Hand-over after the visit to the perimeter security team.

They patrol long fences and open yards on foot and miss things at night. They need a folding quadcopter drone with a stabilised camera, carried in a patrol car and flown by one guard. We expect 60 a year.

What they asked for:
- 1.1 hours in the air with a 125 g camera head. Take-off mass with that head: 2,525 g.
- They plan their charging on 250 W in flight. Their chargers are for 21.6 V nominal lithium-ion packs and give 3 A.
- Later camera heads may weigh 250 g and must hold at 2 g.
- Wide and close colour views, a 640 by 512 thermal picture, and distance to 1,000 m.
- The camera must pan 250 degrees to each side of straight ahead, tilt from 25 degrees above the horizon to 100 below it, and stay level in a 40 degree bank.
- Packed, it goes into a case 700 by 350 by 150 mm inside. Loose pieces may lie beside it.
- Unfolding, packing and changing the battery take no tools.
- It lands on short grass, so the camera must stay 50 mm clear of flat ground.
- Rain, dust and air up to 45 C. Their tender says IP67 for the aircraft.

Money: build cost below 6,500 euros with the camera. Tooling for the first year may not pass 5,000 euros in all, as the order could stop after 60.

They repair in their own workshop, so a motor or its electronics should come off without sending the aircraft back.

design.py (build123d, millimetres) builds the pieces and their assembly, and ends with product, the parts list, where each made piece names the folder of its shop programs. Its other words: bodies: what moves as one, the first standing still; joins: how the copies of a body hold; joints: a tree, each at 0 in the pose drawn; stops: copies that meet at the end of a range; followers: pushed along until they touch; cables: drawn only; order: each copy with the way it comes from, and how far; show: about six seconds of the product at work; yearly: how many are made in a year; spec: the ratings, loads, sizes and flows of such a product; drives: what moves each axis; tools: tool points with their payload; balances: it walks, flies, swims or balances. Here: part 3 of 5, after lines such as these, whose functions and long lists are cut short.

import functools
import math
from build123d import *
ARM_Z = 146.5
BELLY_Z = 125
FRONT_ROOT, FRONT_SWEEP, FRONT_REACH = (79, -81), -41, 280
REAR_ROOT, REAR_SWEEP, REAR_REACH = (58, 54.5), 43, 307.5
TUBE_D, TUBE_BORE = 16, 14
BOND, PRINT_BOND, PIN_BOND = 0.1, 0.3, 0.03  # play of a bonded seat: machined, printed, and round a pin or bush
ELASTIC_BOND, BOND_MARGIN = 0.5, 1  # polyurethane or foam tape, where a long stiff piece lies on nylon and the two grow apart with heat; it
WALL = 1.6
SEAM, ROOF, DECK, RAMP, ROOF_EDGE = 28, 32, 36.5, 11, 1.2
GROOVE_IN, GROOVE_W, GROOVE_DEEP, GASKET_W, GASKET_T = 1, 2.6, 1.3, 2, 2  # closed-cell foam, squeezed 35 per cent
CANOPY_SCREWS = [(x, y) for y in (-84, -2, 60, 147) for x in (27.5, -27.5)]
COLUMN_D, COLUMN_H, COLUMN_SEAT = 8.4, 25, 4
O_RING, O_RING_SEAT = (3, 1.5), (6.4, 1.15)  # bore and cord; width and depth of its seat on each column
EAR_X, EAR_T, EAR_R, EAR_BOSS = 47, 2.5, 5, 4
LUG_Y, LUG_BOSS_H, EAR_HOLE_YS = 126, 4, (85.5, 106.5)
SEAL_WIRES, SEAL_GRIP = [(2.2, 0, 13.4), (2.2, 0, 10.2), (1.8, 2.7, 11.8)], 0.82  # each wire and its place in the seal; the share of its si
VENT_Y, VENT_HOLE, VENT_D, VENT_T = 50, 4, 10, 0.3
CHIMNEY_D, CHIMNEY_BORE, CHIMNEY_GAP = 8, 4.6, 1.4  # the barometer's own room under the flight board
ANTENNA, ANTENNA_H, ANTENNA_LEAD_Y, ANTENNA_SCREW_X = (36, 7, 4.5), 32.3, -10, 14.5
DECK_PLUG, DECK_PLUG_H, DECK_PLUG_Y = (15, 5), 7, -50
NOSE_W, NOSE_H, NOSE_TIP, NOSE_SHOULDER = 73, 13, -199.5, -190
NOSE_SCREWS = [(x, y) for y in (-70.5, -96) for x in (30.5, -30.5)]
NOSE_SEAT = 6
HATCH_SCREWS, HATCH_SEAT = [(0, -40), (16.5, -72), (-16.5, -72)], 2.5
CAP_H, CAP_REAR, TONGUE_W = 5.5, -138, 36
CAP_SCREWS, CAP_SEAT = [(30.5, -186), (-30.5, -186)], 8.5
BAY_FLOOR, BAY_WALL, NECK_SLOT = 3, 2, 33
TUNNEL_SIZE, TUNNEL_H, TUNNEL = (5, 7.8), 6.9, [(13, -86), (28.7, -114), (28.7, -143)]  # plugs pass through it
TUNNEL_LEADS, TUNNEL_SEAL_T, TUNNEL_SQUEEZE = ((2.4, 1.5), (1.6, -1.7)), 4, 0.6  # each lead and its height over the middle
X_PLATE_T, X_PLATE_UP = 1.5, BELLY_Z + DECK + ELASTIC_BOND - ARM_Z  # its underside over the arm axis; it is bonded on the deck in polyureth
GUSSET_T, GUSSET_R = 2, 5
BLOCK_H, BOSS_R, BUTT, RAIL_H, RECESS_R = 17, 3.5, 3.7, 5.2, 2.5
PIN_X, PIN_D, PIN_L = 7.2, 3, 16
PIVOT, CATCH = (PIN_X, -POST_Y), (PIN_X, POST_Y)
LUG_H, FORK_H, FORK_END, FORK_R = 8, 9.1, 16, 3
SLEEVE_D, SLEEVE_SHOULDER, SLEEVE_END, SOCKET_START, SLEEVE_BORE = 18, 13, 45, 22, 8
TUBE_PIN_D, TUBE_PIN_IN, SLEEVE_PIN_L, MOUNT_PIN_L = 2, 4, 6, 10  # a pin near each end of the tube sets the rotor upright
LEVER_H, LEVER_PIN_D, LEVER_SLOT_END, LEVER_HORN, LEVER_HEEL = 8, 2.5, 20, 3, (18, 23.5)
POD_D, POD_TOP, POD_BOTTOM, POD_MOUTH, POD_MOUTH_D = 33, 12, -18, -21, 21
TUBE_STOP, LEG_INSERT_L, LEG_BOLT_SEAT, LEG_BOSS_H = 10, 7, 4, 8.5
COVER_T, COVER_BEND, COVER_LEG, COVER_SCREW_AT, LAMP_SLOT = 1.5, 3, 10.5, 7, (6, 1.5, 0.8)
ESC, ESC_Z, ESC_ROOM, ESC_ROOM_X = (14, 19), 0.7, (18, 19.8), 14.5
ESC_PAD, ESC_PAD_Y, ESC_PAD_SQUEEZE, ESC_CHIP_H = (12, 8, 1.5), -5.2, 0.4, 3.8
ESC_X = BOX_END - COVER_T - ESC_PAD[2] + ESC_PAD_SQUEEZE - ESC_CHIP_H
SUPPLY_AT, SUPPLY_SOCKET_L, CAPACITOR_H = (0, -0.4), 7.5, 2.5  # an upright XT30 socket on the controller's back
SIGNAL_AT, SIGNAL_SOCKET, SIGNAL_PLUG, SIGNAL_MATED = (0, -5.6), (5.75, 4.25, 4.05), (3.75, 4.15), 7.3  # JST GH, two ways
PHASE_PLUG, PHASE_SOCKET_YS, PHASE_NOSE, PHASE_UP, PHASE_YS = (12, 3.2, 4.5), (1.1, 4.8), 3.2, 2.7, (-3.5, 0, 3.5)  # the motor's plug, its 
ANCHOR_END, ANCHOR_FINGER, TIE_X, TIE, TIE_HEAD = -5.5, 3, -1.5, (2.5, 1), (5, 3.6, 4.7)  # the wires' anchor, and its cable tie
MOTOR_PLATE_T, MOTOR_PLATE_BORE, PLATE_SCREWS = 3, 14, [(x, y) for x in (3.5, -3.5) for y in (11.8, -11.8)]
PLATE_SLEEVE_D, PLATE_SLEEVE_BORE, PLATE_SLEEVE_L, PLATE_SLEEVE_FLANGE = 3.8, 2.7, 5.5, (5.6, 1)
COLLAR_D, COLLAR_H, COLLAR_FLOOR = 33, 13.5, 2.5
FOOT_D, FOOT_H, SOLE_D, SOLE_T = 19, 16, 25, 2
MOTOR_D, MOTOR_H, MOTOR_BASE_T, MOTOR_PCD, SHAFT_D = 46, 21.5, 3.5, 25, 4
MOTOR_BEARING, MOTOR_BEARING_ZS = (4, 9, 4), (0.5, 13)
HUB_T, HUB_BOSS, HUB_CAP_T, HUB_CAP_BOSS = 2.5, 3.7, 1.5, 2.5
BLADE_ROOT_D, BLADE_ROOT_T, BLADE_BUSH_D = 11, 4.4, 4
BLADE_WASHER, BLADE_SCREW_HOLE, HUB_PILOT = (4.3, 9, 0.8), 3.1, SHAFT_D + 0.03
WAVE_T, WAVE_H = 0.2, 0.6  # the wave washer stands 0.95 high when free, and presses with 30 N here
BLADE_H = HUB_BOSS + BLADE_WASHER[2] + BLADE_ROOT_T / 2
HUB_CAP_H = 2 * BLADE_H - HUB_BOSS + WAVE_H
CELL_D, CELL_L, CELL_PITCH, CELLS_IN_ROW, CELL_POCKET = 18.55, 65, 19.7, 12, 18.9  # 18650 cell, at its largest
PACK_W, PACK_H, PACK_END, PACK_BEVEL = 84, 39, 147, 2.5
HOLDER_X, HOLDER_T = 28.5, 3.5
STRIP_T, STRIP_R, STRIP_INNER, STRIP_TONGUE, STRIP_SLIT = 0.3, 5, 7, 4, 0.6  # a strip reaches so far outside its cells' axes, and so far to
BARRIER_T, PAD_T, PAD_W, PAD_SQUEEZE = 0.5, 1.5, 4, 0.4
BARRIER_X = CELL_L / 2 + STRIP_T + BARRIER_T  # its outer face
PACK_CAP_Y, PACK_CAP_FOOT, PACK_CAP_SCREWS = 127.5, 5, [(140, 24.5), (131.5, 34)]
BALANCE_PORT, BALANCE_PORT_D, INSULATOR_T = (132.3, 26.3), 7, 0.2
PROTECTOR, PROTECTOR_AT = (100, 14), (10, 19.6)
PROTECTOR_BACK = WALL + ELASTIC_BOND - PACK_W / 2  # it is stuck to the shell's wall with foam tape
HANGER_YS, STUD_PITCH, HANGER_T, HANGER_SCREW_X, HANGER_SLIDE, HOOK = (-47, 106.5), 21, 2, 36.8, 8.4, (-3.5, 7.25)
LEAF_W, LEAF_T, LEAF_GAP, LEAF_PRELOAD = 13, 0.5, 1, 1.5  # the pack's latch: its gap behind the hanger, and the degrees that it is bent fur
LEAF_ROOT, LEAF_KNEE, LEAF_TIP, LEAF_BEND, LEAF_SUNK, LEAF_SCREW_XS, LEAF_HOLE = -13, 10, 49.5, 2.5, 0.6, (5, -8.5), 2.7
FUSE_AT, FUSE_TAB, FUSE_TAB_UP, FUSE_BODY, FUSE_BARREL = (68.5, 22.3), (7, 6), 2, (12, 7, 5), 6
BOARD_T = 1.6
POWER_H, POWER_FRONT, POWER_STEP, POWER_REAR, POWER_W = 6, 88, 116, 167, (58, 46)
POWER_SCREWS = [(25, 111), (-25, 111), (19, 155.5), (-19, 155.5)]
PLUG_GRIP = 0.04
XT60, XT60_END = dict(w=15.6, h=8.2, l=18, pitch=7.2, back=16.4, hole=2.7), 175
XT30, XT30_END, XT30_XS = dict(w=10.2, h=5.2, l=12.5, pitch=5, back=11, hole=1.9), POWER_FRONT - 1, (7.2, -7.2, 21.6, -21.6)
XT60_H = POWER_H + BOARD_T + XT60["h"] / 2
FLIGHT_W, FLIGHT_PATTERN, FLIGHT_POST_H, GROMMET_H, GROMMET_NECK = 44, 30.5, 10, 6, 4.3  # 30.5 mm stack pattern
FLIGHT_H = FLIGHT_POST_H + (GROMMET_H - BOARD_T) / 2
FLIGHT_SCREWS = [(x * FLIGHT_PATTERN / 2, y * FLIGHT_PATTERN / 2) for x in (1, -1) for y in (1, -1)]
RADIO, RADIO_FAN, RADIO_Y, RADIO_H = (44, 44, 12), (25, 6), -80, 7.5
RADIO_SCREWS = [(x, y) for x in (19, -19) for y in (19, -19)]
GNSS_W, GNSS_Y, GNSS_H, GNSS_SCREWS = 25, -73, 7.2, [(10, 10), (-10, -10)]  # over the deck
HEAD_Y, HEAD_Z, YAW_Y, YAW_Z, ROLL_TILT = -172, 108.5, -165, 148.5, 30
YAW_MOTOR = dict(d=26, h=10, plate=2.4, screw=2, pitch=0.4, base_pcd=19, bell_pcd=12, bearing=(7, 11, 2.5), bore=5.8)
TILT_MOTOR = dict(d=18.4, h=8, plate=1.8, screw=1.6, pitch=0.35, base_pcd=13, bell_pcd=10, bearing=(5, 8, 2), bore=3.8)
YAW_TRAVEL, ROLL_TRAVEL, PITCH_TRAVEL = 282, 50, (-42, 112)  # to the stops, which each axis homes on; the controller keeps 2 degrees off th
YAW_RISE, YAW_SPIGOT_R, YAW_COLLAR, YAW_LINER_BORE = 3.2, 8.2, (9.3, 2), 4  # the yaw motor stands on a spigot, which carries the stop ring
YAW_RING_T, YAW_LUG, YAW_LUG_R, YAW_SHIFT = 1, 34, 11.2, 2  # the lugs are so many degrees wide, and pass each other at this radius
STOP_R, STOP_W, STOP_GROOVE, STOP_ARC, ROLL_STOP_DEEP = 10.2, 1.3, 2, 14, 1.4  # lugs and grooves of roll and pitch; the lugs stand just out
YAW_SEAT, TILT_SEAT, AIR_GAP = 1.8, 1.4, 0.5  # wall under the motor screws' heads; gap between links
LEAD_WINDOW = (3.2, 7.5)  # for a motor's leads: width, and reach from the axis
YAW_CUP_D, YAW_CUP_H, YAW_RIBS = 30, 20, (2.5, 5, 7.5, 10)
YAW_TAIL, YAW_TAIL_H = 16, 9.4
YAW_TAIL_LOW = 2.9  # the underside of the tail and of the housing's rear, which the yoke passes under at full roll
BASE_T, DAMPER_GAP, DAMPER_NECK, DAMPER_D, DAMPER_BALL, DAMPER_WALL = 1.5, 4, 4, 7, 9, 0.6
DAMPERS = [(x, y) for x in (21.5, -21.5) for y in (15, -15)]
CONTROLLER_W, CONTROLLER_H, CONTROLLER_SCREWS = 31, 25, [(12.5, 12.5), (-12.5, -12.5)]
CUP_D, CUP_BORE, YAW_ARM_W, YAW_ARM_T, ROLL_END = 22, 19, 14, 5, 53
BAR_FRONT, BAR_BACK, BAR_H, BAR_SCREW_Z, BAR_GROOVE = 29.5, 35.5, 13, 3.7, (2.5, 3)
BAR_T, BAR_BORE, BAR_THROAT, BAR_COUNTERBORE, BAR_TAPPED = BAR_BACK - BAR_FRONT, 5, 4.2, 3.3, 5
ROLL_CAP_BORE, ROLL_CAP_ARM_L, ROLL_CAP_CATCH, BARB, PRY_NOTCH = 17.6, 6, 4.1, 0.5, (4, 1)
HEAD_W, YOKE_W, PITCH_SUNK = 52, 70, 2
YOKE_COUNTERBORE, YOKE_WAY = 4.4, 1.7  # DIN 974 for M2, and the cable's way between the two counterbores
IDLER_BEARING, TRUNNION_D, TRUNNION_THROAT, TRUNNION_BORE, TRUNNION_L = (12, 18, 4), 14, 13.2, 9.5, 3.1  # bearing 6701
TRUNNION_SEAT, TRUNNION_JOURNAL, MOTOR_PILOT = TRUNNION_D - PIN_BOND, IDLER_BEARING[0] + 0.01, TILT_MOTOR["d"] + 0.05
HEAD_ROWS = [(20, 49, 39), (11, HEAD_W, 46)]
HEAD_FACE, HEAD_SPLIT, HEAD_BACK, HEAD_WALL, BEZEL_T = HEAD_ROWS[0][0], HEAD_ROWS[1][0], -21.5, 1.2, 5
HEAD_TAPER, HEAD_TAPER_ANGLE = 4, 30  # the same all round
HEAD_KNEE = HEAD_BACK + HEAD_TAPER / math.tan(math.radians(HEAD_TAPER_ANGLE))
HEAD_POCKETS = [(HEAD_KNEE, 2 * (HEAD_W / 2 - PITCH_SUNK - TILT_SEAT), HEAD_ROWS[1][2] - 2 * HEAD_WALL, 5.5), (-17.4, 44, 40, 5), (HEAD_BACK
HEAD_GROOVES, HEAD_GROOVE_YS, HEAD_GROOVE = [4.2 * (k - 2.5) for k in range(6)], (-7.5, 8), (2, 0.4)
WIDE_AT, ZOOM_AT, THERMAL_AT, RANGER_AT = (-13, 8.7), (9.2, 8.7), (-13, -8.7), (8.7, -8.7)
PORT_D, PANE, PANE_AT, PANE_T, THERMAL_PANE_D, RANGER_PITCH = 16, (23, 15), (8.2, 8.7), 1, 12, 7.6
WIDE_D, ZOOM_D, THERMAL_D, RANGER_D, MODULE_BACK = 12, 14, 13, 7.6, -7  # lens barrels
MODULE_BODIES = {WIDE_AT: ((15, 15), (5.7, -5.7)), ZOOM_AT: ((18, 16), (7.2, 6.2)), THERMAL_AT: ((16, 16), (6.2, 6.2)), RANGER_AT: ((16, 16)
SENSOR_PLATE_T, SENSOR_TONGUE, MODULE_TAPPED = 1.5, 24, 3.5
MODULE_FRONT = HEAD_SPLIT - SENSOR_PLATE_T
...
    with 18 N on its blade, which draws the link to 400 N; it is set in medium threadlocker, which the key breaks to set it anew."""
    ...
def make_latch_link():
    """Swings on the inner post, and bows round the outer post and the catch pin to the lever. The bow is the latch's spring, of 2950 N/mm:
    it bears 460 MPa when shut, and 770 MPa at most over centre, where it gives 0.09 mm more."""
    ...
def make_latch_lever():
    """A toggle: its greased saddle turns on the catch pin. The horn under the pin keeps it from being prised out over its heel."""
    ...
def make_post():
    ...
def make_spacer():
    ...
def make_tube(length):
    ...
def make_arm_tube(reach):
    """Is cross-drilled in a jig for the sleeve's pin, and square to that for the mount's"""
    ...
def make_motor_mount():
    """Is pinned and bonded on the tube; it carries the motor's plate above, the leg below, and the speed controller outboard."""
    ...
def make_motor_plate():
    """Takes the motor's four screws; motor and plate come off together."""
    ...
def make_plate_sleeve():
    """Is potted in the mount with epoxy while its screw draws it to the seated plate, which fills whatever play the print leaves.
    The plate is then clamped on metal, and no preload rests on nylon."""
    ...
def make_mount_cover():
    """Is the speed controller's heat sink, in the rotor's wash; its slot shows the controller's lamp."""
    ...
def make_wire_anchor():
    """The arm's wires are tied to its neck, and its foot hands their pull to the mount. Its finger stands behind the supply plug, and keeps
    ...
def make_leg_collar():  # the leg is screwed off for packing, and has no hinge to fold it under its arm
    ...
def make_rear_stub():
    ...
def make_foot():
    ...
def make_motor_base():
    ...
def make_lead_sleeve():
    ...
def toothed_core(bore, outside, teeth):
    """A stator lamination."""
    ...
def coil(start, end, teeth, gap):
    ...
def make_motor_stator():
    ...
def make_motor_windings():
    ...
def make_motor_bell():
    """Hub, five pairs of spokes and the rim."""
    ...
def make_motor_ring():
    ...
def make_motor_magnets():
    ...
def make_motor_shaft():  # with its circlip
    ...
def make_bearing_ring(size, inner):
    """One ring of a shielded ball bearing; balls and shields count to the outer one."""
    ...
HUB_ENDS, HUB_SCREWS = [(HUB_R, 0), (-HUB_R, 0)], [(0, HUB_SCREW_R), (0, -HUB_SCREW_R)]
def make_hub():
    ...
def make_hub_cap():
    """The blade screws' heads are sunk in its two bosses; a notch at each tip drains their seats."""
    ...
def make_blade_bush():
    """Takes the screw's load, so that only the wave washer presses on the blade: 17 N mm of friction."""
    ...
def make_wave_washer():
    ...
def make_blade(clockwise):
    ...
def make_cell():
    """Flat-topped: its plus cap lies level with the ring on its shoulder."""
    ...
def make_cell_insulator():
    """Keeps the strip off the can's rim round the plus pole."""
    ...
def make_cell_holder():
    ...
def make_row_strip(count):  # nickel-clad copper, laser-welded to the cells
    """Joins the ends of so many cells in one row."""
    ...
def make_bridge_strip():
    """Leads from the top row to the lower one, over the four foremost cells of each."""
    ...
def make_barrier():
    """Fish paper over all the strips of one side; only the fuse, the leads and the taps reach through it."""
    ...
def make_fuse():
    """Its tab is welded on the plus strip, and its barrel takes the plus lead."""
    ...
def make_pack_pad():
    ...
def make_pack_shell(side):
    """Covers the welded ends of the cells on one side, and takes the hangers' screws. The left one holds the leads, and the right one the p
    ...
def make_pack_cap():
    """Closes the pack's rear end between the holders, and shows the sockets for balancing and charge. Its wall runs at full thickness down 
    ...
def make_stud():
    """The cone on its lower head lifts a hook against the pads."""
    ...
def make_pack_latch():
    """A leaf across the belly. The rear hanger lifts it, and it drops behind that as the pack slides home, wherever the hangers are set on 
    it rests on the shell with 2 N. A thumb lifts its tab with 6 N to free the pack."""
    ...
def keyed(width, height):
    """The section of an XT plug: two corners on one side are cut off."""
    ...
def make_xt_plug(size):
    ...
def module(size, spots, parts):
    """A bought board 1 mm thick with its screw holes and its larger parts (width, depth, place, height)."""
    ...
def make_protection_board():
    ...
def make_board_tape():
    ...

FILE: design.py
def make_speed_controller():
    """Its switches and the motor's socket face the cover. On its back, the sockets for supply and signal point down the tube."""
    (width, thickness, _), (low, high), (signal_w, signal_d, signal_h) = PHASE_PLUG, PHASE_SOCKET_YS, SIGNAL_SOCKET
    with BuildPart() as controller:
        add(module(ESC, [], [(*ESC_PAD[:2], (0, ESC_PAD_Y), ESC_CHIP_H), (width, high - low, (0, (low + high) / 2), PHASE_UP + thickness / 2), (10, 5.5, (0, 6), -CAPACITOR_H),
                             (XT30["w"], XT30["h"], SUPPLY_AT, -SUPPLY_SOCKET_L), (signal_w, signal_d, SIGNAL_AT, -signal_h)]))
        slab(Pos(*SUPPLY_AT) * keyed(XT30["w"] - 1.6, XT30["h"] - 1.6), -SUPPLY_SOCKET_L, 0.8 * XT30["h"] - SUPPLY_SOCKET_L, mode=CUT)
        slab(Pos(*SIGNAL_AT) * keyed(SIGNAL_PLUG[0], SIGNAL_PLUG[1] - 1.2), -signal_h, -1, mode=CUT)
        slab(Pos(0, PHASE_UP) * keyed(width - 1, thickness - 1), -high, PHASE_NOSE - high, Plane.XZ, CUT)
    return controller.part


def make_signal_plug():
    with BuildPart() as plug:
        slab(keyed(SIGNAL_PLUG[0] + PLUG_GRIP, SIGNAL_PLUG[1] - 1.2 + PLUG_GRIP), 1 - SIGNAL_SOCKET[2], 0)
        slab(centred(*SIGNAL_PLUG), 0, SIGNAL_MATED - SIGNAL_SOCKET[2])
    return plug.part


def make_motor_plug():
    """With the cover off, it stands free in the mouth of the box, and is gripped by its ribbed ends."""
    width, thickness, height = PHASE_PLUG
    with BuildPart() as plug:
        slab(keyed(width - 1 + PLUG_GRIP, thickness - 1 + PLUG_GRIP), -PHASE_NOSE, 0)
        slab(centred(width, thickness), 0, height)
        for z in (1, 2.7):
            slab(band(centred(width + 1, thickness + 1), centred(width - 0.8, thickness + 1)), z, z + 0.8, mode=CUT)
    return plug.part


def make_cable_tie():
    """As it is drawn tight round three wires and the anchor's neck."""
    (width, thickness), (head_l, head_h, head_w), wire = TIE, TIE_HEAD, SEAL_WIRES[0][0] / 2
    with BuildPart() as tie:
        slab(outline(TIED_WIRES, wire + thickness), -width / 2, width / 2)
        slab(centred(head_l, head_h, (0, SUPPLY_Z + wire + head_h / 2), 0.6), -head_w / 2, head_w / 2)
        slab(outline(TIED_WIRES, wire), -head_w, head_w, mode=CUT)
    return tie.part


def make_heat_pad(width, height, thickness):
    with BuildPart() as pad:
        slab(centred(width, height), 0, thickness)
    return pad.part


def make_chimney_seal():
    with BuildPart() as seal:
        bosses(ORIGIN, CHIMNEY_D, 0, GASKET_T)
        holes(ORIGIN, CHIMNEY_BORE, 0, GASKET_T)
    return seal.part


def make_antenna():
    """Its case is closed by a sunk screw at each end."""
    face, screws = ANTENNA[2], [(side * ANTENNA_SCREW_X, 0) for side in (1, -1)]
    with BuildPart() as antenna:
        slab(centred(*ANTENNA[:2], radius=2.5), 0, face)
        fillet(antenna.edges().group_by(Axis.Z)[-1], 1.5)
        holes(screws, 3.2, face - 1, face)
        bosses(screws, 2.6, face - 1, face - 0.2)
        for spot in screws:
            slab(Pos(*spot) * hexagon(1.3), face - 1, face, mode=CUT)
    return antenna.part


# ---------------------------------------------------------------- Gimbal motors, each bought as one unit
def gimbal_bearing_zs(motor):
    return 0.3, motor["h"] - motor["plate"] - 0.4 - motor["bearing"][2]


def make_gimbal_motor_base(motor):
    top, (first, second) = motor["h"] - motor["plate"] - 0.4, gimbal_bearing_zs(motor)
    seat = motor["bearing"][1] / 2
    with BuildPart() as base:
        spun([(seat, 0), (motor["d"] / 2, 0), (motor["d"] / 2, motor["plate"]), (seat + 0.6, motor["plate"]), (seat + 0.6, top), (seat, top), (seat, second), (seat - 0.4, second),
              (seat - 0.4, first + motor["bearing"][2]), (seat, first + motor["bearing"][2])])
        holes(square_on(motor["base_pcd"]), motor["screw"], 0, motor["plate"])
    return base.part


def make_gimbal_encoder(motor):
    """A ring board whose Hall sensors read the rotor's magnets."""
    with BuildPart() as board:
        spun(sleeve_section(motor["bearing"][1] + 1.2, motor["d"] - 1, motor["plate"], motor["plate"] + 0.5, 0.1))
    return board.part


def make_gimbal_stator(motor):
    bore, outside, low, high = motor["bearing"][1] + 1.2, motor["d"] - 3.4, motor["plate"] + 0.8, motor["h"] - motor["plate"] - 0.4
    with BuildPart() as stator:
        slab(toothed_core(bore, outside, 9), low + 0.5, high - 0.5)
        for k in range(9):
            slab(Rot(0, 0, 40 * k) * coil(bore / 2 + 0.7, 0.45 * outside, 9, 0.2), low, high)
    return stator.part


def make_gimbal_rotor(motor):
    """Bell, magnet ring and hollow shaft."""
    radius, under, shaft = motor["d"] / 2, motor["h"] - motor["plate"], motor["bearing"][0] / 2
    with BuildPart() as rotor:
        spun([(motor["bore"] / 2, 0), (shaft + 0.45, 0), (shaft + 0.45, 0.3), (shaft, 0.3), (shaft, under - 0.4), (shaft + 0.45, under - 0.4), (shaft + 0.45, under), (radius - 1.5, under),
              (radius - 1.5, motor["plate"] + 0.8), (radius, motor["plate"] + 0.8), (radius, motor["h"]), (motor["bore"] / 2, motor["h"])])
        holes(square_on(motor["bell_pcd"]), motor["screw"], under, motor["h"])
    return rotor.part


# ---------------------------------------------------------------- Gimbal
def ribs(diameter, heights, plane=Plane.XY):
    """Shallow grooves round a motor's cup."""
    for height in heights:
        spun([(diameter / 2 - 0.4, height - 0.4), (diameter / 2 + 0.1, height - 0.4), (diameter / 2 + 0.1, height + 0.4), (diameter / 2 - 0.4, height + 0.4)], plane, CUT)


def stop_groove(middle, travel):
    """Lets a lug turn so many degrees from end to end."""
    play = math.degrees((STOP_GROOVE - STOP_W) / STOP_R)
    return STOP_R, middle, STOP_ARC + travel - play, STOP_GROOVE


ROLL_GROOVE, PITCH_GROOVE = stop_groove(270, 2 * ROLL_TRAVEL), stop_groove(0, PITCH_TRAVEL[1] - PITCH_TRAVEL[0])


def make_gimbal_base():
    """The yaw motor's ribbed housing, under a plate that floats on four dampers. Its room is a little long, so that its lug gets past the motor."""
    floor, inside = YAW_RISE + YAW_MOTOR["h"], YAW_CUP_D - 2 * WALL
    room = slot((0, 0), (0, YAW_SHIFT), inside)
    with BuildPart() as base:
        slab(slot((0, 0), (0, YAW_SHIFT), YAW_CUP_D), AIR_GAP, YAW_CUP_H)
        slab(oblong(-YAW_CUP_D, YAW_CUP_D, YAW_SHIFT, 2 * YAW_CUP_D), 0, YAW_TAIL_LOW, mode=CUT)  # lets the yoke pass
        slab(slot((0, 0), (0, YAW_TAIL), YAW_CUP_D), YAW_TAIL_LOW, YAW_TAIL_H)
        for height in YAW_RIBS:
            ends = (0, 0), (0, YAW_TAIL if YAW_TAIL_LOW < height < YAW_TAIL_H else YAW_SHIFT)
            slab(band(slot(*ends, YAW_CUP_D), slot(*ends, YAW_CUP_D - 0.8)), height - 0.4, height + 0.4, mode=CUT)
        # Motor's room and seat, and the lug that the stop ring meets
        slab(slot((0, 0), (0, YAW_TAIL), inside), YAW_TAIL_LOW + 1.2, YAW_TAIL_H - 1.2, mode=CUT)
        slab(room, 0, floor, mode=CUT)
        slab(sector(YAW_LUG_R + 0.2, inside / 2 + 0.5, 270, YAW_LUG), AIR_GAP, YAW_COLLAR[1] - 0.3)
        holes(ORIGIN, YAW_MOTOR["bearing"][0] + 2, floor, floor + YAW_SEAT)
        holes(square_on(YAW_MOTOR["base_pcd"]), CLEAR[2], floor, floor + YAW_SEAT)
        slab(slot((0, 11), (0, 13.4), LEAD_WINDOW[0]), floor, floor + YAW_SEAT, mode=CUT)
        # Plate, the room of the leads' coil, and posts for the controller
        x, y = DAMPERS[0]
        slab(centred(2 * x + 9, 2 * y + 9, radius=4.5), YAW_CUP_H, YAW_CUP_H + BASE_T)
        slab(room, floor + YAW_SEAT, YAW_CUP_H + BASE_T, mode=CUT)
        holes(DAMPERS, DAMPER_NECK, YAW_CUP_H, YAW_CUP_H + BASE_T)
        bosses(CONTROLLER_SCREWS, 5, CONTROLLER_H - 6.5, CONTROLLER_H)
        holes(CONTROLLER_SCREWS, PILOT, CONTROLLER_H - 6.5, CONTROLLER_H)
    return base.part


def make_stop_ring():
    """The yaw arm's lug takes its tab along to the base's lug, so that yaw stops after more than half a turn each way."""
    (collar_r, collar_h), outside = YAW_COLLAR, YAW_MOTOR["d"] / 2
    with BuildPart() as ring:
        bosses(ORIGIN, 2 * outside, collar_h, collar_h + YAW_RING_T)
        holes(ORIGIN, 2 * YAW_SPIGOT_R + 0.4, collar_h, YAW_RISE)
        slab(sector(collar_r + 0.3, outside, 90, 360 - YAW_TRAVEL - YAW_LUG), AIR_GAP, collar_h)
    return ring.part


def make_yaw_liner():
    """Lines the yaw motor's hollow shaft. The leads are bedded in it and turn with it, so that only their coil flexes."""
    with BuildPart() as liner:
        spun(sleeve_section(YAW_LINER_BORE, YAW_MOTOR["bore"] - 0.2, 0, YAW_MOTOR["h"] + 0.5))
    return liner.part


def make_damper():
    """A hollow ball with a thin wall; on four of them the gimbal sags 0.6 mm and swings at 21 Hz, under the rotors' 50 and 100."""
    neck, head, ball, wall, top = DAMPER_NECK / 2, DAMPER_D / 2 - 0.4, DAMPER_BALL / 2, DAMPER_WALL, DAMPER_GAP + BASE_T
    with BuildPart() as damper:
        spun([(1.2, -BASE_T - 1.2), (neck, -BASE_T - 1.2), (head, -BASE_T), (neck, -BASE_T), (neck, 0), (ball, 0, 1.9), (ball, DAMPER_GAP, 1.9), (neck, DAMPER_GAP), (neck, top), (head, top),
              (neck, top + 1.2), (1.2, top + 1.2), (1.2, DAMPER_GAP - wall), (ball - wall, DAMPER_GAP - wall, 1.3), (ball - wall, wall, 1.3), (1.2, wall)])
    return damper.part


def on_roll_axis(along, up):
    """(y, z) from the head's centre, of a place so far along the roll axis and so far above it."""
    return polar(up, ROLL_TILT + 90, polar(along, ROLL_TILT))


def make_yaw_arm():
    """Hangs from the yaw motor, and ends behind the head in the roll motor's cup."""
    axis, top, mouth = (0, YAW_Y - HEAD_Y), YAW_Z - HEAD_Z, BAR_BACK + AIR_GAP
    under, floor, screws = top - YAW_ARM_T, ROLL_BASE + TILT_SEAT, [(x, y + axis[1]) for x, y in square_on(YAW_MOTOR["bell_pcd"])]
    throat = (mouth - under * math.sin(math.radians(ROLL_TILT))) / math.cos(math.radians(ROLL_TILT))
    with BuildPart() as arm:
        bosses([axis], CUP_D, under, top)
        bosses(ORIGIN, CUP_D, mouth, ROLL_END, ROLL_PLANE)
        ribs(CUP_D, [ROLL_END - 2 * k for k in range(1, 6)], ROLL_PLANE)
        slab(outline([(axis[1], under), (throat, under), on_roll_axis(mouth, 7), on_roll_axis(ROLL_END, 7), (*on_roll_axis(ROLL_END, 15.5), 5), (axis[1], top)]), -YAW_ARM_W / 2, YAW_ARM_W / 2, Plane.YZ)
        # Spigot, and the lugs of the yaw and roll stops
        bosses([axis], 2 * YAW_COLLAR[0], top, top + YAW_COLLAR[1])
        bosses([axis], 2 * YAW_SPIGOT_R, top, top + YAW_RISE)
        slab(Pos(*axis) * sector(YAW_SPIGOT_R, YAW_LUG_R - 0.2, 270, YAW_LUG), top, top + YAW_COLLAR[1] - 0.2)
        slab(arc_slot(STOP_R, 90, STOP_ARC, STOP_W), BAR_BACK - ROLL_STOP_DEEP + 0.3, mouth, ROLL_PLANE)
        # Motor's room, screw seats, the cable's way, and a notch to pry the cap off by
        slab(centred(PRY_NOTCH[0], CUP_D, (0, CUP_D / 2)), ROLL_END - PRY_NOTCH[1], ROLL_END, ROLL_PLANE, CUT)
        holes(ORIGIN, CUP_BORE, mouth, ROLL_BASE, ROLL_PLANE)
        holes(ORIGIN, ROLL_CAP_BORE, floor, ROLL_END, ROLL_PLANE)
        holes(ORIGIN, ROLL_CAP_BORE + 2 * BARB + 0.4, ROLL_END - ROLL_CAP_ARM_L - 0.3, ROLL_END - ROLL_CAP_CATCH, ROLL_PLANE)
        holes(ORIGIN, 7, ROLL_BASE, floor, ROLL_PLANE)
        slab(slot((0, 0), (0, LEAD_WINDOW[0] / 2 - LEAD_WINDOW[1]), LEAD_WINDOW[0]), ROLL_BASE, floor, ROLL_PLANE, CUT)
        holes(square_on(TILT_MOTOR["base_pcd"]), CLEAR[1.6], ROLL_BASE, floor, ROLL_PLANE)
        holes(screws, CLEAR[2], under, top + YAW_RISE)
        holes(screws, 4.2, under, top + YAW_RISE - YAW_SEAT)
        holes([axis], YAW_LINER_BORE + 0.4, under, top + YAW_RISE)
        slab(outline([(axis[1], under - 1), (throat + 2, under - 1), on_roll_axis(floor + 1.5, 11.5), on_roll_axis(floor + 1.5, 5), on_roll_axis(ROLL_END - 1.6, 5), (*on_roll_axis(ROLL_END - 1.6, 14.2), 4), (axis[1], top - 1.6)]), -1.6, 1.6, Plane.YZ, CUT)
    return arm.part


def make_roll_cap():
    bore, flank_r, tip = ROLL_CAP_BORE / 2, (ROLL_CAP_BORE - PRINT_BOND) / 2, -ROLL_CAP_ARM_L
    with BuildPart() as cap:
        # Four barbed arms hold it with some 30 N; their ramps let go when it is pried
        spun([(flank_r - 0.9, 0), (flank_r, 0), (flank_r, 0.1 - ROLL_CAP_CATCH), (bore + BARB, tip + 1.4), (bore + BARB, tip + 1), (flank_r - 0.1, tip), (flank_r - 0.9, tip)])
        for k in range(4):
            slab(Rot(0, 0, 90 * k) * outline([(0, 0), polar(CUP_D, -34), polar(CUP_D, 34)]), tip, 0, mode=CUT)
        spun([(0, 1.2), (CUP_D / 2 - 0.8, 1.2), (CUP_D / 2, 0.4), (CUP_D / 2, 0), (0, 0)])
    return cap.part


def bar_plan():
    with BuildSketch() as plan:
        Rectangle(2 * YOKE_X, BAR_H)
        Circle(CUP_D / 2)
        fillet([v for v in plan.vertices() if abs(v.X) < CUP_D / 2 and abs(abs(v.Y) - BAR_H / 2) < 0.01], 4)
    return plan.sketch


def make_yoke_bar():
    """Its back, at z = 0, is screwed to the roll motor; the cables run in the groove along its front."""
    screws, ends = square_on(TILT_MOTOR["bell_pcd"]), [(BAR_SCREW_Z, BAR_T / 2), (-BAR_SCREW_Z, BAR_T / 2)]
    with BuildPart() as bar:
        slab(bar_plan(), 0, BAR_T)
        slab(centred(2 * YOKE_X, BAR_GROOVE[0]), BAR_T - BAR_GROOVE[1], BAR_T, mode=CUT)
        holes(ORIGIN, BAR_THROAT, 0, BAR_T)
        holes(ORIGIN, BAR_BORE, 0, BAR_T - BAR_GROOVE[1])
        holes(screws, CLEAR[1.6], 0, BAR_T)
        holes(screws, BAR_COUNTERBORE, TILT_SEAT, BAR_T)
        slab(arc_slot(*ROLL_GROOVE), 0, ROLL_STOP_DEEP, mode=CUT)
        for side in (1, -1):
            holes(ends, 2, *sorted((side * YOKE_X, side * (YOKE_X - BAR_TAPPED))), Plane.YZ)
            holes(ends, 1.6, *sorted((side * YOKE_X, side * (YOKE_X - BAR_TAPPED - 1.2))), Plane.YZ)
    return bar.part


def make_cable_bush():
    """Lines the bar's bore; it is shut in between the throat and the roll motor."""
    with BuildPart() as bush:
        spun(sleeve_section(BAR_THROAT - 0.4, BAR_BORE - 0.1, 0, BAR_T - BAR_GROOVE[1] - 0.1, 0.1))
    return bush.part


def make_yoke_arm(side):
    """The left one holds the pitch motor, the right one the bearing and the head's cable."""
    face, middle = YOKE_W / 2, (BAR_FRONT + BAR_BACK) / 2
    screws = [(middle, BAR_SCREW_Z), (middle, -BAR_SCREW_Z)]
    with BuildPart() as arm:
        spun([(0, YOKE_X), (CUP_D / 2, YOKE_X), (CUP_D / 2, face - 0.8), (CUP_D / 2 - 0.8, face), (0, face)], Plane.YZ)
        ribs(CUP_D, [YOKE_X + 1.8 * k for k in (1, 2, 3)], Plane.YZ)
        beam = [(YOKE_X, 4), (face, 4), (face, BAR_FRONT - 2.5, 3), (face - 4.5, BAR_BACK + AIR_GAP, 1.5), (YOKE_X, BAR_BACK + AIR_GAP)]
        slab(outline(beam), -BAR_H / 2 - 0.3, BAR_H / 2 + 0.3)
        holes(screws, CLEAR[2], YOKE_X, face, Plane.YZ)
        holes(screws, YOKE_COUNTERBORE, YOKE_X + 2, face, Plane.YZ)
        # The cable's way, and the room of motor or bearing
        slab(outline([(YOKE_X, 12), (face - 4.2, 12), (face - 4.2, 5), (face - 1.3, 5), (face - 1.3, BAR_FRONT - 3), (face - 5, middle), (YOKE_X, middle)]), -YOKE_WAY / 2, YOKE_WAY / 2, mode=CUT)
        if side > 0:
            holes(ORIGIN, CUP_BORE, YOKE_X, PITCH_BASE, Plane.YZ)
            holes(square_on(TILT_MOTOR["base_pcd"]), CLEAR[1.6], YOKE_X, face, Plane.YZ)
            holes(square_on(TILT_MOTOR["base_pcd"]), 3.4, PITCH_BASE + TILT_SEAT, face, Plane.YZ)
            holes(ORIGIN, 7, YOKE_X, PITCH_BASE + 0.6, Plane.YZ)
            slab(arc_slot(STOP_R, sum(PITCH_TRAVEL) / 2 - ROLL_TILT, STOP_ARC, STOP_W), PITCH_X + 0.4, YOKE_X, Plane.YZ)  # pitch stop
        else:
            # The bearing finds the motor's axis in its wide seat, and is bedded there in elastic glue
            holes(ORIGIN, IDLER_BEARING[1] + PRINT_BOND, YOKE_X, YOKE_X + IDLER_BEARING[2], Plane.YZ)
            holes([polar(8.6, 180 - ROLL_TILT - 15)], 1.8, face - 0.5, face, Plane.YZ)
            holes(ORIGIN, IDLER_BEARING[1] - 1.6, YOKE_X, face - 1.3, Plane.YZ)
            mirror(about=Plane.YZ, mode=Mode.REPLACE)
    return arm.part


def make_trunnion():
    bore, seat, journal, end = TRUNNION_BORE / 2, TRUNNION_SEAT / 2, TRUNNION_JOURNAL / 2, TRUNNION_L + IDLER_BEARING[2]
    with BuildPart() as trunnion:
        spun([(bore, 0), (seat - 0.3, 0), (seat, 0.3), (seat, TRUNNION_L), (journal, TRUNNION_L), (journal, end - 0.3), (journal - 0.3, end), (bore, end)])
    return trunnion.part


def make_trunnion_liner():
    """Keeps the camera's cable off the trunnion's edges."""
    outside = TRUNNION_BORE - PRINT_BOND
    with BuildPart() as liner:
        spun(sleeve_section(outside - 2, outside, -0.3, TRUNNION_L + IDLER_BEARING[2] + 0.3))
    return liner.part


@functools.cache
def head_section(row, inset=0.0):
    """A rounded section whose sides bulge at mid height."""
    side, top = HEAD_ROWS[row][1] / 2, HEAD_ROWS[row][2] / 2
    return outline(both_sides([(side - 2.4, -top, 6.5), (side, -top / 3, 14), (side, top / 3, 14), (side - 2.4, top, 6.5)]), -inset)


def ranger_barrel(grow=0.0):
    x, z = RANGER_AT
    return slot((x, z - RANGER_PITCH / 2), (x, z + RANGER_PITCH / 2), RANGER_D + grow)


def head_pocket(step, inset=0.0):
    _, width, height, radius = HEAD_POCKETS[step]
    return centred(width - 2 * inset, height - 2 * inset, radius=radius - inset)


def module_screws(at):
    x, z = MODULE_BODIES[at][1]
    return [(at[0] + side * x, at[1] + side * z) for side in (1, -1)]


MODULE_SCREWS = [spot for at in MODULE_BODIES for spot in module_screws(at)]


def make_camera_bezel():
    """The head's face: four windows in front, and behind them rooms in which the lenses stand free."""
    ahead, pane, lip = Plane.XZ, HEAD_FACE - PANE_T, HEAD_SPLIT - SENSOR_PLATE_T
    lenses = [(RANGER_AT[0], RANGER_AT[1] + k * RANGER_PITCH / 2) for k in (1, -1)]
    with BuildPart() as bezel:
        blend([(HEAD_SPLIT, head_section(1)), (HEAD_FACE, head_section(0))], ahead)
        slab(head_pocket(0, 0.2), lip, HEAD_SPLIT, ahead)
        slab(centred(SENSOR_TONGUE + 1, HEAD_W), lip, HEAD_SPLIT, ahead, CUT)
        slab(head_pocket(0, 1.3), lip, HEAD_SPLIT + 2, ahead, CUT)
        blend([(HEAD_SPLIT + 2, head_pocket(0, 1.3)), (HEAD_FACE - BEZEL_T, head_pocket(0, 2))], ahead, CUT)
        bosses(BEZEL_SCREWS, 5.6, HEAD_SPLIT, HEAD_FACE - BEZEL_T, ahead)
        holes(BEZEL_SCREWS, 3, HEAD_SPLIT, HEAD_SPLIT + 4, ahead)
        holes([WIDE_AT, RANGER_AT], PORT_D + PRINT_BOND, pane, HEAD_FACE, ahead)
        slab(centred(PANE[0] + PRINT_BOND, PANE[1] + PRINT_BOND, PANE_AT, 2), pane, HEAD_FACE, ahead, CUT)
        spun([(0, HEAD_FACE), (PORT_D / 2, HEAD_FACE), ((THERMAL_PANE_D + PRINT_BOND) / 2, pane - 0.5), ((THERMAL_PANE_D + PRINT_BOND) / 2, pane - 1.5), (0, pane - 1.5)], Plane((THERMAL_AT[0], 0, THERMAL_AT[1]), z_dir=ahead.z_dir), CUT)
        holes(lenses, RANGER_D - 1.2, HEAD_SPLIT, HEAD_FACE, ahead)
        slab(ranger_barrel(2 * PRINT_BOND), HEAD_SPLIT, pane - 1, ahead, CUT)
        for at, barrel, room in ((WIDE_AT, WIDE_D, pane - 1), (ZOOM_AT, ZOOM_D, pane - 1), (THERMAL_AT, THERMAL_D, pane - 2.5)):
            holes([at], barrel - 2, HEAD_SPLIT, HEAD_FACE, ahead)
            holes([at], barrel + 2 * PRINT_BOND, HEAD_SPLIT, room, ahead)
    return bezel.part


def make_sensor_plate():
    """The four sensors are screwed flat against it, so that they look one way. Its tongues lie in the shell's rim, and lead their heat to it."""
    with BuildSketch() as plan:
        add(head_pocket(0, 1.5))
        Rectangle(SENSOR_TONGUE, HEAD_ROWS[1][2])
    with BuildPart() as plate:
        slab(plan.sketch, 0, SENSOR_PLATE_T)
        slab(ranger_barrel(BOND), 0, SENSOR_PLATE_T, mode=CUT)
        for at, barrel in ((WIDE_AT, WIDE_D), (ZOOM_AT, ZOOM_D), (THERMAL_AT, THERMAL_D)):
            holes([at], barrel + BOND, 0, SENSOR_PLATE_T)
        holes(MODULE_SCREWS, CLEAR[1.6], 0, SENSOR_PLATE_T)
        holes(BEZEL_SCREWS, CLEAR[2], 0, SENSOR_PLATE_T)
    return plate.part


def make_camera_shell():
    """Is the heat sink of the video encoder, which lies against its back."""
    ahead, side, top, (width, deep) = Plane.XZ, HEAD_W / 2, HEAD_ROWS[1][2] / 2, HEAD_GROOVE
    with BuildPart() as shell:
        slab(head_section(1), HEAD_KNEE, HEAD_SPLIT, ahead)
        blend([(HEAD_BACK, head_section(1, HEAD_TAPER)), (HEAD_KNEE, head_section(1))], ahead)
        for x in HEAD_GROOVES:
            slab(slot(*[(x, y) for y in HEAD_GROOVE_YS], width), top - deep, top, mode=CUT)
        # Its room, the seats of sensor plate, pitch motor and trunnion, and the groove of the pitch stop
        for step, (floor, *_) in enumerate(HEAD_POCKETS):
            slab(head_pocket(step), floor, HEAD_SPLIT, ahead, CUT)
        slab(centred(SENSOR_TONGUE + BOND, HEAD_W), MODULE_FRONT, HEAD_SPLIT, ahead, CUT)
        holes(BEZEL_SCREWS + CAMERA_SCREWS, CLEAR[2], HEAD_BACK, HEAD_KNEE, ahead)
        holes(ORIGIN, MOTOR_PILOT, PITCH_X, side, Plane.YZ)
        slab(arc_slot(*PITCH_GROOVE), PITCH_X, side, Plane.YZ, CUT)
        holes(square_on(TILT_MOTOR["bell_pcd"]), CLEAR[1.6], 0, side, Plane.YZ)
        holes(ORIGIN, TRUNNION_D, -side, TRUNNION_L - YOKE_X, Plane.YZ)
        holes(ORIGIN, TRUNNION_THROAT, -side, 0, Plane.YZ)  # the motor's screws go in through it
    return shell.part


def module_body(at):
    slab(centred(*MODULE_BODIES[at][0], at, 1), MODULE_BACK, MODULE_FRONT)
    holes(module_screws(at), 1.6, MODULE_FRONT - MODULE_TAPPED, MODULE_FRONT)


def make_camera(at, barrel, front):
    """A bought camera module along z: body, lens barrel and lens."""
    with BuildPart() as camera:
        module_body(at)
        spun([(0, 0), (barrel / 2, 0), (barrel / 2, front), (barrel / 2 - 1.5, front), (barrel / 2 - 2.5, front - 1), (0, front - 0.4)], Plane((*at, 0)))
    return camera.part


def make_rangefinder():
    front = HEAD_FACE - 2.3
    with BuildPart() as ranger:
        module_body(RANGER_AT)
        slab(ranger_barrel(), 0, front)
        holes([(RANGER_AT[0], RANGER_AT[1] + k * RANGER_PITCH / 2) for k in (1, -1)], RANGER_D - 2, front - 1, front)
    return ranger.part


def make_round_pane(diameter):
    with BuildPart() as pane:
        bosses(ORIGIN, diameter, 0, PANE_T)
    return pane.part


def make_zoom_pane():
    with BuildPart() as pane:
        slab(centred(*PANE, radius=2), 0, PANE_T)
    return pane.part


# ---------------------------------------------------------------- Standard parts
def shank(d, length):
    return [(0, -length), (0.38 * d, -length), (d / 2, 0.12 * d - length), (d / 2, 0)]


@functools.cache
def make_cap_screw(d, length):
    head, key = CAP_HEADS[d]
    with BuildPart() as screw:
        spun(shank(d, length) + [(head / 2, 0), (head / 2, 0.9 * d), (head / 2 - 0.08 * d, d), (0, d)])
        slab(hexagon(key), 0.45 * d, d, mode=CUT)
    return screw.part


@functools.cache
def make_button_screw(d, length):
    head, height, key = BUTTON_HEADS[d]
    with BuildPart() as screw:
        spun(shank(d, length) + [(head / 2, 0), (head / 2, 0.15 * height), (0.36 * head, 0.85 * height, 0.3 * head), (0.2 * head, height), (0, height)])
        slab(hexagon(key), 0.35 * height, height, mode=CUT)
    return screw.part


@functools.cache
def make_sunk_screw(d, length):
    head = SUNK_HEAD * d / 2
    with BuildPart() as screw:
        spun(shank(d, length)[:-1] + [(d / 2, d / 2 - head), (head, 0), (0, 0)])
        slab(hexagon(0.62 * d), -0.4 * d, 0, mode=CUT)
    return screw.part


@functools.cache
def make_tapping_screw(length):
    with BuildPart() as screw:
        spun([(0, -length), (0.2, -length), (1.1, 1.76 - length), (1.1, 0), (2.1, 0), (2.1, 1.06), (1.4, 1.83), (0, 1.83)])
        for size in ((2, 0.5), (0.5, 2)):
            slab(centred(*size), 0.9, 1.83, mode=CUT)
    return screw.part


@functools.cache
def make_ring(bore, outside, low, high):
    """A washer or a heat-set insert."""
    with BuildPart() as ring:
        bosses(ORIGIN, outside, low, high)
        holes(ORIGIN, bore, low, high)
    return ring.part

def make_hex_bolt(d, length):
    with BuildPart() as bolt:
        spun(shank(d, length) + [(0, 0)])
        slab(hexagon(HEX_HEAD[0]), 0, HEX_HEAD[1])
    return bolt.part


def make_o_ring():
    bore, cord = O_RING
    with BuildPart() as ring:
        Torus((bore + cord) / 2, cord / 2)
    return ring.part


@functools.cache
def make_dowel(d, length):
    with BuildPart() as dowel:
        spun(sleeve_section(0, d, 0, length, d / 10))
    return dowel.part


def make_pivot_pin():
    """A dowel with dimpled ends."""
    with BuildPart() as pin:
        add(make_dowel(PIN_D, PIN_L))
        for end, way in ((0, 1), (PIN_L, -1)):
            spun([(0, end), (0.3 * PIN_D, end), (0, end + way * 0.3 * PIN_D)], mode=CUT)
    return pin.part


# ---------------------------------------------------------------- Places of the copies
DOWN = Rot(180, 0, 0)
TO_LEFT, TO_RIGHT = Plane.YZ.location, Plane.YZ.location * DOWN
AHEAD, ASTERN = Plane.XZ.location, Plane.XZ.location * DOWN


def at(frame, spots, height, turn=Location()):
    return [frame * Pos(x, y, height) * turn for x, y in spots]


WORLD = Location()
GIMBAL_MOTORS = dict(yaw=YAW * Pos(0, 0, YAW_RISE + YAW_MOTOR["h"]) * DOWN, roll=YOKE * Pos(0, ROLL_BASE, 0) * AHEAD, pitch=YOKE * Pos(PITCH_BASE, 0, 0) * TO_RIGHT)
TILT_MOTORS = [GIMBAL_MOTORS["roll"], GIMBAL_MOTORS["pitch"]]
TILT_ROTORS = [GIMBAL_MOTORS["roll"], CAMERA * Pos(PITCH_BASE, 0, 0) * TO_RIGHT]
GIMBAL_BEARINGS = {name: [place * Pos(0, 0, z) for z in gimbal_bearing_zs(YAW_MOTOR if name == "yaw" else TILT_MOTOR)] for name, place in GIMBAL_MOTORS.items()}
MOTOR_BEARINGS = [motor * Pos(0, 0, z) for motor in MOTORS for z in MOTOR_BEARING_ZS]
FACE = CAMERA * AHEAD
BAR = YOKE * Pos(0, BAR_BACK, 0) * AHEAD
IDLER = YOKE * Pos(-YOKE_X, 0, 0) * TO_RIGHT
PACK_SIDES = PACK * TO_LEFT
ESCS = [pod * Pos(ESC_X, 0, ESC_Z) * TO_LEFT for pod in PODS]
PLATE_SLEEVES = [place for pod in PODS for place in at(pod, PLATE_SCREWS, POD_TOP - MOTOR_PLATE_T - PLATE_SLEEVE_L)]
XT60_PLACE = HULL * Pos(0, XT60_END, XT60_H) * Rot(0, 0, 180) * AHEAD
XT30_PLACES = [HULL * Pos(x, XT30_END, POWER_H + BOARD_T + XT30["h"] / 2) * AHEAD for x in XT30_XS]
STRIP_XS = (CELL_L / 2, -CELL_L / 2 - STRIP_T)
BRIDGE = PACK_SIDES * Pos(*CELLS[0], STRIP_XS[1])
ROW_LINKED = (0, 1, 3, 4)  # the groups that a row's strip joins to the next; such a strip is turned round in the lower row
ROW_LINKS, TERMINALS = ([PACK_SIDES * Pos(*SERIES[last], STRIP_XS[side]) * Rot(0, 0, 180 * (last >= CELLS_IN_ROW)) for last, side in runs]
                        for runs in ([(4 * group + 7, 1 - group % 2) for group in ROW_LINKED], [(3, 0), (len(SERIES) - 1, 0)]))
CELL_PLACES = [PACK_SIDES * Pos(y, h, 0) * (DOWN if k // 4 % 2 else WORLD) * Pos(0, 0, -CELL_L / 2) for k, (y, h) in enumerate(SERIES)]
YOKE_SCREWS = [((BAR_FRONT + BAR_BACK) / 2, z) for z in (BAR_SCREW_Z, -BAR_SCREW_Z)]
X_PLATE_Z, GUSSET_Z = ARM_Z + X_PLATE_UP, BELLY_Z + EAR_T
LEG_L = ARM_Z + POD_BOTTOM - COLLAR_FLOOR - SOLE_T


def motor_screws(place, motor, seat, bell):
    """The four screws of a gimbal motor's base, or of its bell."""
    if bell:
        return at(place, square_on(motor["bell_pcd"]), motor["h"] + seat)
    return at(place, square_on(motor["base_pcd"]), -seat, DOWN)


# Screws, each kind in the order in which it goes in
PLACES = {
    "Canopy screw": at(HULL, CANOPY_SCREWS, COLUMN_H - COLUMN_SEAT, DOWN),
    "Board screw": at(HULL, POWER_SCREWS, POWER_H + BOARD_T),
    "Gusset screw": at(WORLD, EAR_SCREWS, GUSSET_TOP),
    "Stud screw": at(WORLD, STUDS, GUSSET_TOP),
    "Ear screw": at(HULL, EAR_LUGS, LUG_BOSS_H),
    "Latch screw": at(HULL, LEAF_SCREWS, LEAF_SUNK - LEAF_T, DOWN),
    "Post screw": at(WORLD, POST_SPOTS, GUSSET_Z - WASHER_T, DOWN) + at(WORLD, POST_SPOTS, X_PLATE_Z + X_PLATE_T + WASHER_T),
    "Post washer": at(WORLD, POST_SPOTS, GUSSET_Z, DOWN) + at(WORLD, POST_SPOTS, X_PLATE_Z + X_PLATE_T),
    "Flight board screw": at(HULL, FLIGHT_SCREWS, FLIGHT_POST_H + GROMMET_H),
    "Module screw": at(HULL * Pos(0, RADIO_Y, 0), RADIO_SCREWS, RADIO_H + 1) + at(NOSE * Pos(0, GNSS_Y, 0), GNSS_SCREWS, GNSS_H + 1)
    + at(YAW, CONTROLLER_SCREWS, CONTROLLER_H + 1),
    "Nose screw": at(NOSE, NOSE_SCREWS, NOSE_SEAT),
    "Cover screw": at(NOSE, HATCH_SCREWS, HATCH_SEAT, DOWN),
    "Encoder screw": at(FACE, CAMERA_SCREWS, HEAD_BACK, DOWN),
    "Sensor screw": at(FACE, MODULE_SCREWS, HEAD_SPLIT),
    "Bezel screw": at(FACE, BEZEL_SCREWS, HEAD_BACK, DOWN),
    "Cap screw": at(NOSE, CAP_SCREWS, CAP_SEAT - 3, DOWN) + at(PACK_SIDES, PACK_CAP_SCREWS, HOLDER_X + HOLDER_T) + at(PACK_SIDES, PACK_CAP_SCREWS, -HOLDER_X - HOLDER_T, DOWN),
    "Motor screw": [place for pod in PODS for place in at(pod, square_on(MOTOR_PCD), POD_TOP - MOTOR_PLATE_T, DOWN)],
    "Plate screw": [sleeve * DOWN for sleeve in PLATE_SLEEVES],
    "Mount screw": [pod * COVER_SEAT.location for pod in PODS],
    "Leg bolt": [pod * Pos(0, 0, POD_BOTTOM - LEG_BOLT_SEAT) * DOWN for pod in PODS],
    "Hub screw": [place for hub in HUBS for place in at(hub, HUB_SCREWS, HUB_T)],
    "Blade screw": [pivot * Pos(0, 0, HUB_CAP_H + HUB_CAP_T) for pivot in BLADE_PIVOTS],
    "Hanger screw": at(PACK, HANGER_SCREWS, PACK_H + HANGER_T),
    "Yaw motor screw": [place for bell in (True, False) for place in motor_screws(GIMBAL_MOTORS["yaw"], YAW_MOTOR, YAW_SEAT, bell)],
    "Tilt motor screw": [place for base, rotor in zip(TILT_MOTORS, TILT_ROTORS) for motor, bell in ((base, False), (rotor, True)) for place in motor_screws(motor, TILT_MOTOR, TILT_SEAT, bell)],
    "Yoke screw": at(YOKE * TO_LEFT, YOKE_SCREWS, YOKE_X + 2) + at(YOKE * TO_LEFT, YOKE_SCREWS, -YOKE_X - 2, DOWN),
    "Insert M2.5": at(HULL, POWER_SCREWS, POWER_H) + at(HULL, EAR_SCREWS, EAR_T) + at(HULL, EAR_LUGS, LUG_BOSS_H) + at(HULL, CANOPY_SCREWS, COLUMN_H, DOWN)
    + at(PACK, HANGER_SCREWS + SPARE_INSERTS, PACK_H) + at(HULL, LEAF_SCREWS, LEAF_SUNK, DOWN),
    "Insert M5": [pod * Pos(0, 0, POD_BOTTOM) * DOWN for pod in PODS],
    "Insert M3": at(HULL, FLIGHT_SCREWS, FLIGHT_POST_H) + at(NOSE, NOSE_SCREWS, 0),
    "Insert M2": at(NOSE, HATCH_SCREWS, HATCH_SEAT + 3, DOWN) + at(FACE, BEZEL_SCREWS, HEAD_SPLIT, DOWN) + [pod * COVER_SEAT.location * Pos(0, 0, -COVER_T) for pod in PODS],
}


def placed(places, piece):
    return [place * piece for place in places]


if __name__ == "__main__":
    assembly = Compound(children=[
        HULL * make_tub(),  # Tub-1
        HULL * make_canopy(),  # Canopy-1
        HULL * Pos(0, 0, SEAM - GROOVE_DEEP) * make_canopy_gasket(),  # Canopy gasket-1
        *placed([HULL * seat.location for seat in SEALS], make_wire_seal()),  # Wire seal
        HULL * TAIL_WALL.location * make_socket_seal(),  # Socket seal-1
        *placed(at(HULL, CANOPY_SCREWS, COLUMN_H - O_RING_SEAT[1] + O_RING[1] / 2), make_o_ring()),  # Column seal
        *placed([HULL * Pos(0, VENT_Y, WALL), HULL], make_vent()),  # Vent
        HULL * Pos(0, 0, FLIGHT_H - CHIMNEY_GAP) * make_chimney_seal(),  # Chimney seal-1
        HULL * Pos(0, LEAF_Y, LEAF_SUNK) * make_pack_latch(),  # Pack latch-1
        NOSE * Pos(0, DECK_PLUG_Y, 0) * make_deck_socket(),  # Deck socket-1
        NOSE * Pos(0, DECK_PLUG_Y, 0) * make_deck_plug(),  # Deck plug-1
        *placed([HULL * seat.location for seat in ANTENNAS], make_antenna()),  # Antenna
        NOSE * make_nose_carrier(),  # Nose carrier-1
        NOSE * Pos(0, 0, NOSE_H) * make_hatch(),  # Hatch-1
        *placed([NOSE * Pos(0, 0, z) for z in (NOSE_H - GROOVE_DEEP, GROOVE_DEEP - GASKET_T)], make_hatch_gasket()),  # Hatch gasket
        NOSE * Pos(TUNNEL[-1][0], CAP_REAR - BAY_WALL + TUNNEL_SEAL_T, TUNNEL_H) * AHEAD * make_tunnel_seal(),  # Tunnel seal-1
        NOSE * Pos(0, 0, NOSE_H) * make_nose_cap(),  # Nose cap-1
        NOSE * make_deck_bond(),  # Deck bond-1
        Pos(0, 0, X_PLATE_Z) * make_x_plate(),  # X plate-1
        *placed([Pos(0, 0, GUSSET_Z + GUSSET_T / 2) * Rot(0, turn, 0) for turn in (0, 180)], make_front_gusset()),  # Front gusset
        *placed([Pos(0, 0, GUSSET_Z + GUSSET_T / 2) * Rot(0, turn, 0) for turn in (0, 180)], make_rear_gusset()),  # Rear gusset
        *placed([Pos(side * EAR_X, HANGER_YS[1], GUSSET_Z) * Rot(0, 0, 90 - 90 * side) for side in (1, -1)], make_keeper()),  # Keeper
        *placed(at(HULL, STUDS, 0), make_stud()),  # Battery stud
        # Hinges
        *placed(HINGES, make_hinge_block()),  # Hinge block
        *placed(HINGES, make_wire_guide()),  # Wire guide
        *placed([hinge * Pos(*PIVOT, 0) for hinge in HINGES], make_wire_shoe()),  # Wire shoe
        *placed(HINGES, make_hinge_sleeve()),  # Hinge sleeve
        *placed(HINGES, make_wire_liner()),  # Wire liner
        *placed([hinge * Pos(*PIVOT, 0) * turn * Pos(0, 0, LUG_H / 2) for hinge in HINGES for turn in (WORLD, DOWN)], make_hinge_bush()),  # Hinge bush
        *placed([hinge * Pos(*PIVOT, -PIN_L / 2) for hinge in HINGES], make_pivot_pin()),  # Pivot pin
        *placed([hinge * Pos(*CATCH, 0) * Rot(0, 90 + 90 * arm[3], 0) for hinge, arm in zip(HINGES, ARMS)], make_catch_pin()),  # Catch pin
        *placed(HINGES, make_latch_link()),  # Latch link
        *placed(HINGES, make_latch_lever()),  # Latch lever
        *placed([hinge * Pos(*LEVER_AT, -LEVER_H / 2) for hinge in HINGES], make_dowel(LEVER_PIN_D, LEVER_H)),  # Lever pin
        *placed(at(WORLD, POST_SPOTS, GUSSET_TOP), make_post()),  # Post
        *placed(at(WORLD, POST_SPOTS, ARM_Z + BLOCK_H / 2), make_spacer()),  # Spacer
        # Arms and legs
        *placed([frame * Pos(SOCKET_START, 0, 0) * TO_LEFT for frame in TUBES[:2]], make_arm_tube(FRONT_REACH)),  # Front tube
        *placed([frame * Pos(SOCKET_START, 0, 0) * TO_LEFT for frame in TUBES[2:]], make_arm_tube(REAR_REACH)),  # Rear tube
        *placed([hinge * Pos(SLEEVE_PIN_X, -SLEEVE_D / 2, 0) * ASTERN for hinge in HINGES], make_dowel(TUBE_PIN_D, SLEEVE_PIN_L)),  # Sleeve pin
        *placed([pod * Pos(MOUNT_PIN_X, 0, -TUBE_BORE / 2 - MOUNT_PIN_L) for pod in PODS], make_dowel(TUBE_PIN_D, MOUNT_PIN_L)),  # Mount pin
        *placed(PODS, make_motor_mount()),  # Motor mount
        *placed([motor * Pos(0, 0, -MOTOR_PLATE_T) for motor in MOTORS], make_motor_plate()),  # Motor plate
        *placed(PLATE_SLEEVES, make_plate_sleeve()),  # Plate sleeve
        *placed(PODS, make_mount_cover()),  # Mount cover
        *placed(ESCS, make_speed_controller()),  # Speed controller
        *placed([esc * Pos(0, ESC_PAD_Y, ESC_CHIP_H) for esc in ESCS], make_heat_pad(*ESC_PAD)),  # Controller pad
        *placed([esc * Pos(*SUPPLY_AT, -SUPPLY_SOCKET_L) * DOWN for esc in ESCS], make_xt_plug(XT30)),  # Supply plug
        *placed([esc * Pos(*SIGNAL_AT, -SIGNAL_SOCKET[2]) * DOWN for esc in ESCS], make_signal_plug()),  # Signal plug
        *placed([esc * Pos(0, PHASE_SOCKET_YS[1], PHASE_UP) * ASTERN for esc in ESCS], make_motor_plug()),  # Motor plug
        *placed(PODS, make_wire_anchor()),  # Wire anchor
        *placed([pod * Pos(TIE_X, 0, 0) * TO_LEFT for pod in PODS], make_cable_tie()),  # Cable tie
        *placed([pod * Pos(0, 0, POD_BOTTOM) for pod in PODS[:2]], make_leg_collar()),  # Leg collar
        *placed([pod * Pos(0, 0, SOLE_T - ARM_Z) for pod in PODS[:2]], make_tube(LEG_L)),  # Leg tube
        *placed([pod * Pos(0, 0, -ARM_Z) for pod in PODS[:2]], make_foot()),  # Foot
        *placed([pod * Pos(0, 0, POD_BOTTOM) for pod in PODS[2:]], make_rear_stub()),  # Rear stub
        # Motors and propellers
        *placed(MOTORS, make_motor_base()),  # Motor base
        *placed(MOTORS, make_motor_stator()),  # Motor stator
        *placed(MOTORS, make_motor_windings()),  # Motor windings
        *placed(MOTORS, make_lead_sleeve()),  # Motor lead sleeve
        *placed(MOTOR_BEARINGS, make_bearing_ring(MOTOR_BEARING, False)),  # Motor bearing outer ring
        *placed(MOTOR_BEARINGS, make_bearing_ring(MOTOR_BEARING, True)),  # Motor bearing inner ring
        *placed(BELLS, make_motor_shaft()),  # Motor shaft
        *placed(BELLS, make_motor_bell()),  # Motor bell
        *placed(BELLS, make_motor_ring()),  # Motor flux ring
        *placed(BELLS, make_motor_magnets()),  # Motor magnets
        *placed(HUBS, make_hub()),  # Hub
        *placed([hub * Pos(0, 0, HUB_CAP_H) for hub in HUBS], make_hub_cap()),  # Hub cap
        *placed([pivot * Pos(0, 0, HUB_BOSS) for pivot in BLADE_PIVOTS], make_blade_bush()),  # Blade bush
        *placed([pivot * Pos(0, 0, z) for pivot in BLADE_PIVOTS for z in (HUB_BOSS, BLADE_H + BLADE_ROOT_T / 2)], make_ring(*BLADE_WASHER[:2], 0, BLADE_WASHER[2])),  # Blade washer
        *placed([pivot * Pos(0, 0, HUB_CAP_H - WAVE_H) for pivot in BLADE_PIVOTS], make_wave_washer()),  # Wave washer
        *placed([BLADE_PIVOTS[k] * Pos(0, 0, BLADE_H) for k in (0, 1, 6, 7)], make_blade(True)),  # Clockwise blade
        *placed([BLADE_PIVOTS[k] * Pos(0, 0, BLADE_H) for k in (2, 3, 4, 5)], make_blade(False)),  # Anticlockwise blade
        # Battery
        *placed(CELL_PLACES, make_cell()),  # Cell
        *placed([cell * Pos(0, 0, CELL_L - INSULATOR_T) for cell in CELL_PLACES], make_cell_insulator()),  # Cell insulator
        *placed([PACK_SIDES * Pos(0, 0, x) for x in (HOLDER_X, -HOLDER_X - HOLDER_T)], make_cell_holder()),  # Cell holder
        BRIDGE * make_bridge_strip(),  # Bridge strip-1
        *placed(ROW_LINKS, make_row_strip(8)),  # Row strip
        *placed(TERMINALS, make_row_strip(4)),  # Terminal strip
        *placed([PACK_SIDES * Pos(0, 0, x) for x in (BARRIER_X - BARRIER_T, -BARRIER_X)], make_barrier()),  # Strip barrier
        PACK_SIDES * Pos(*FUSE_AT, BARRIER_X - BARRIER_T) * make_fuse(),  # Pack fuse-1
        *placed([PACK_SIDES * Pos(*cell, x) for x in (BARRIER_X, -BARRIER_X - PAD_T) for cell in CELLS[:2]], make_pack_pad()),  # Pack pad
        PACK * Pos(PROTECTOR_BACK - ELASTIC_BOND, *PROTECTOR_AT) * TO_LEFT * make_board_tape(),  # Board tape-1
        PACK * Pos(PROTECTOR_BACK, *PROTECTOR_AT) * TO_LEFT * make_protection_board(),  # Protection board-1
        PACK * make_pack_shell(1),  # Left pack shell-1
        PACK * make_pack_shell(-1),  # Right pack shell-1
        PACK * make_pack_cap(),  # Pack cap-1
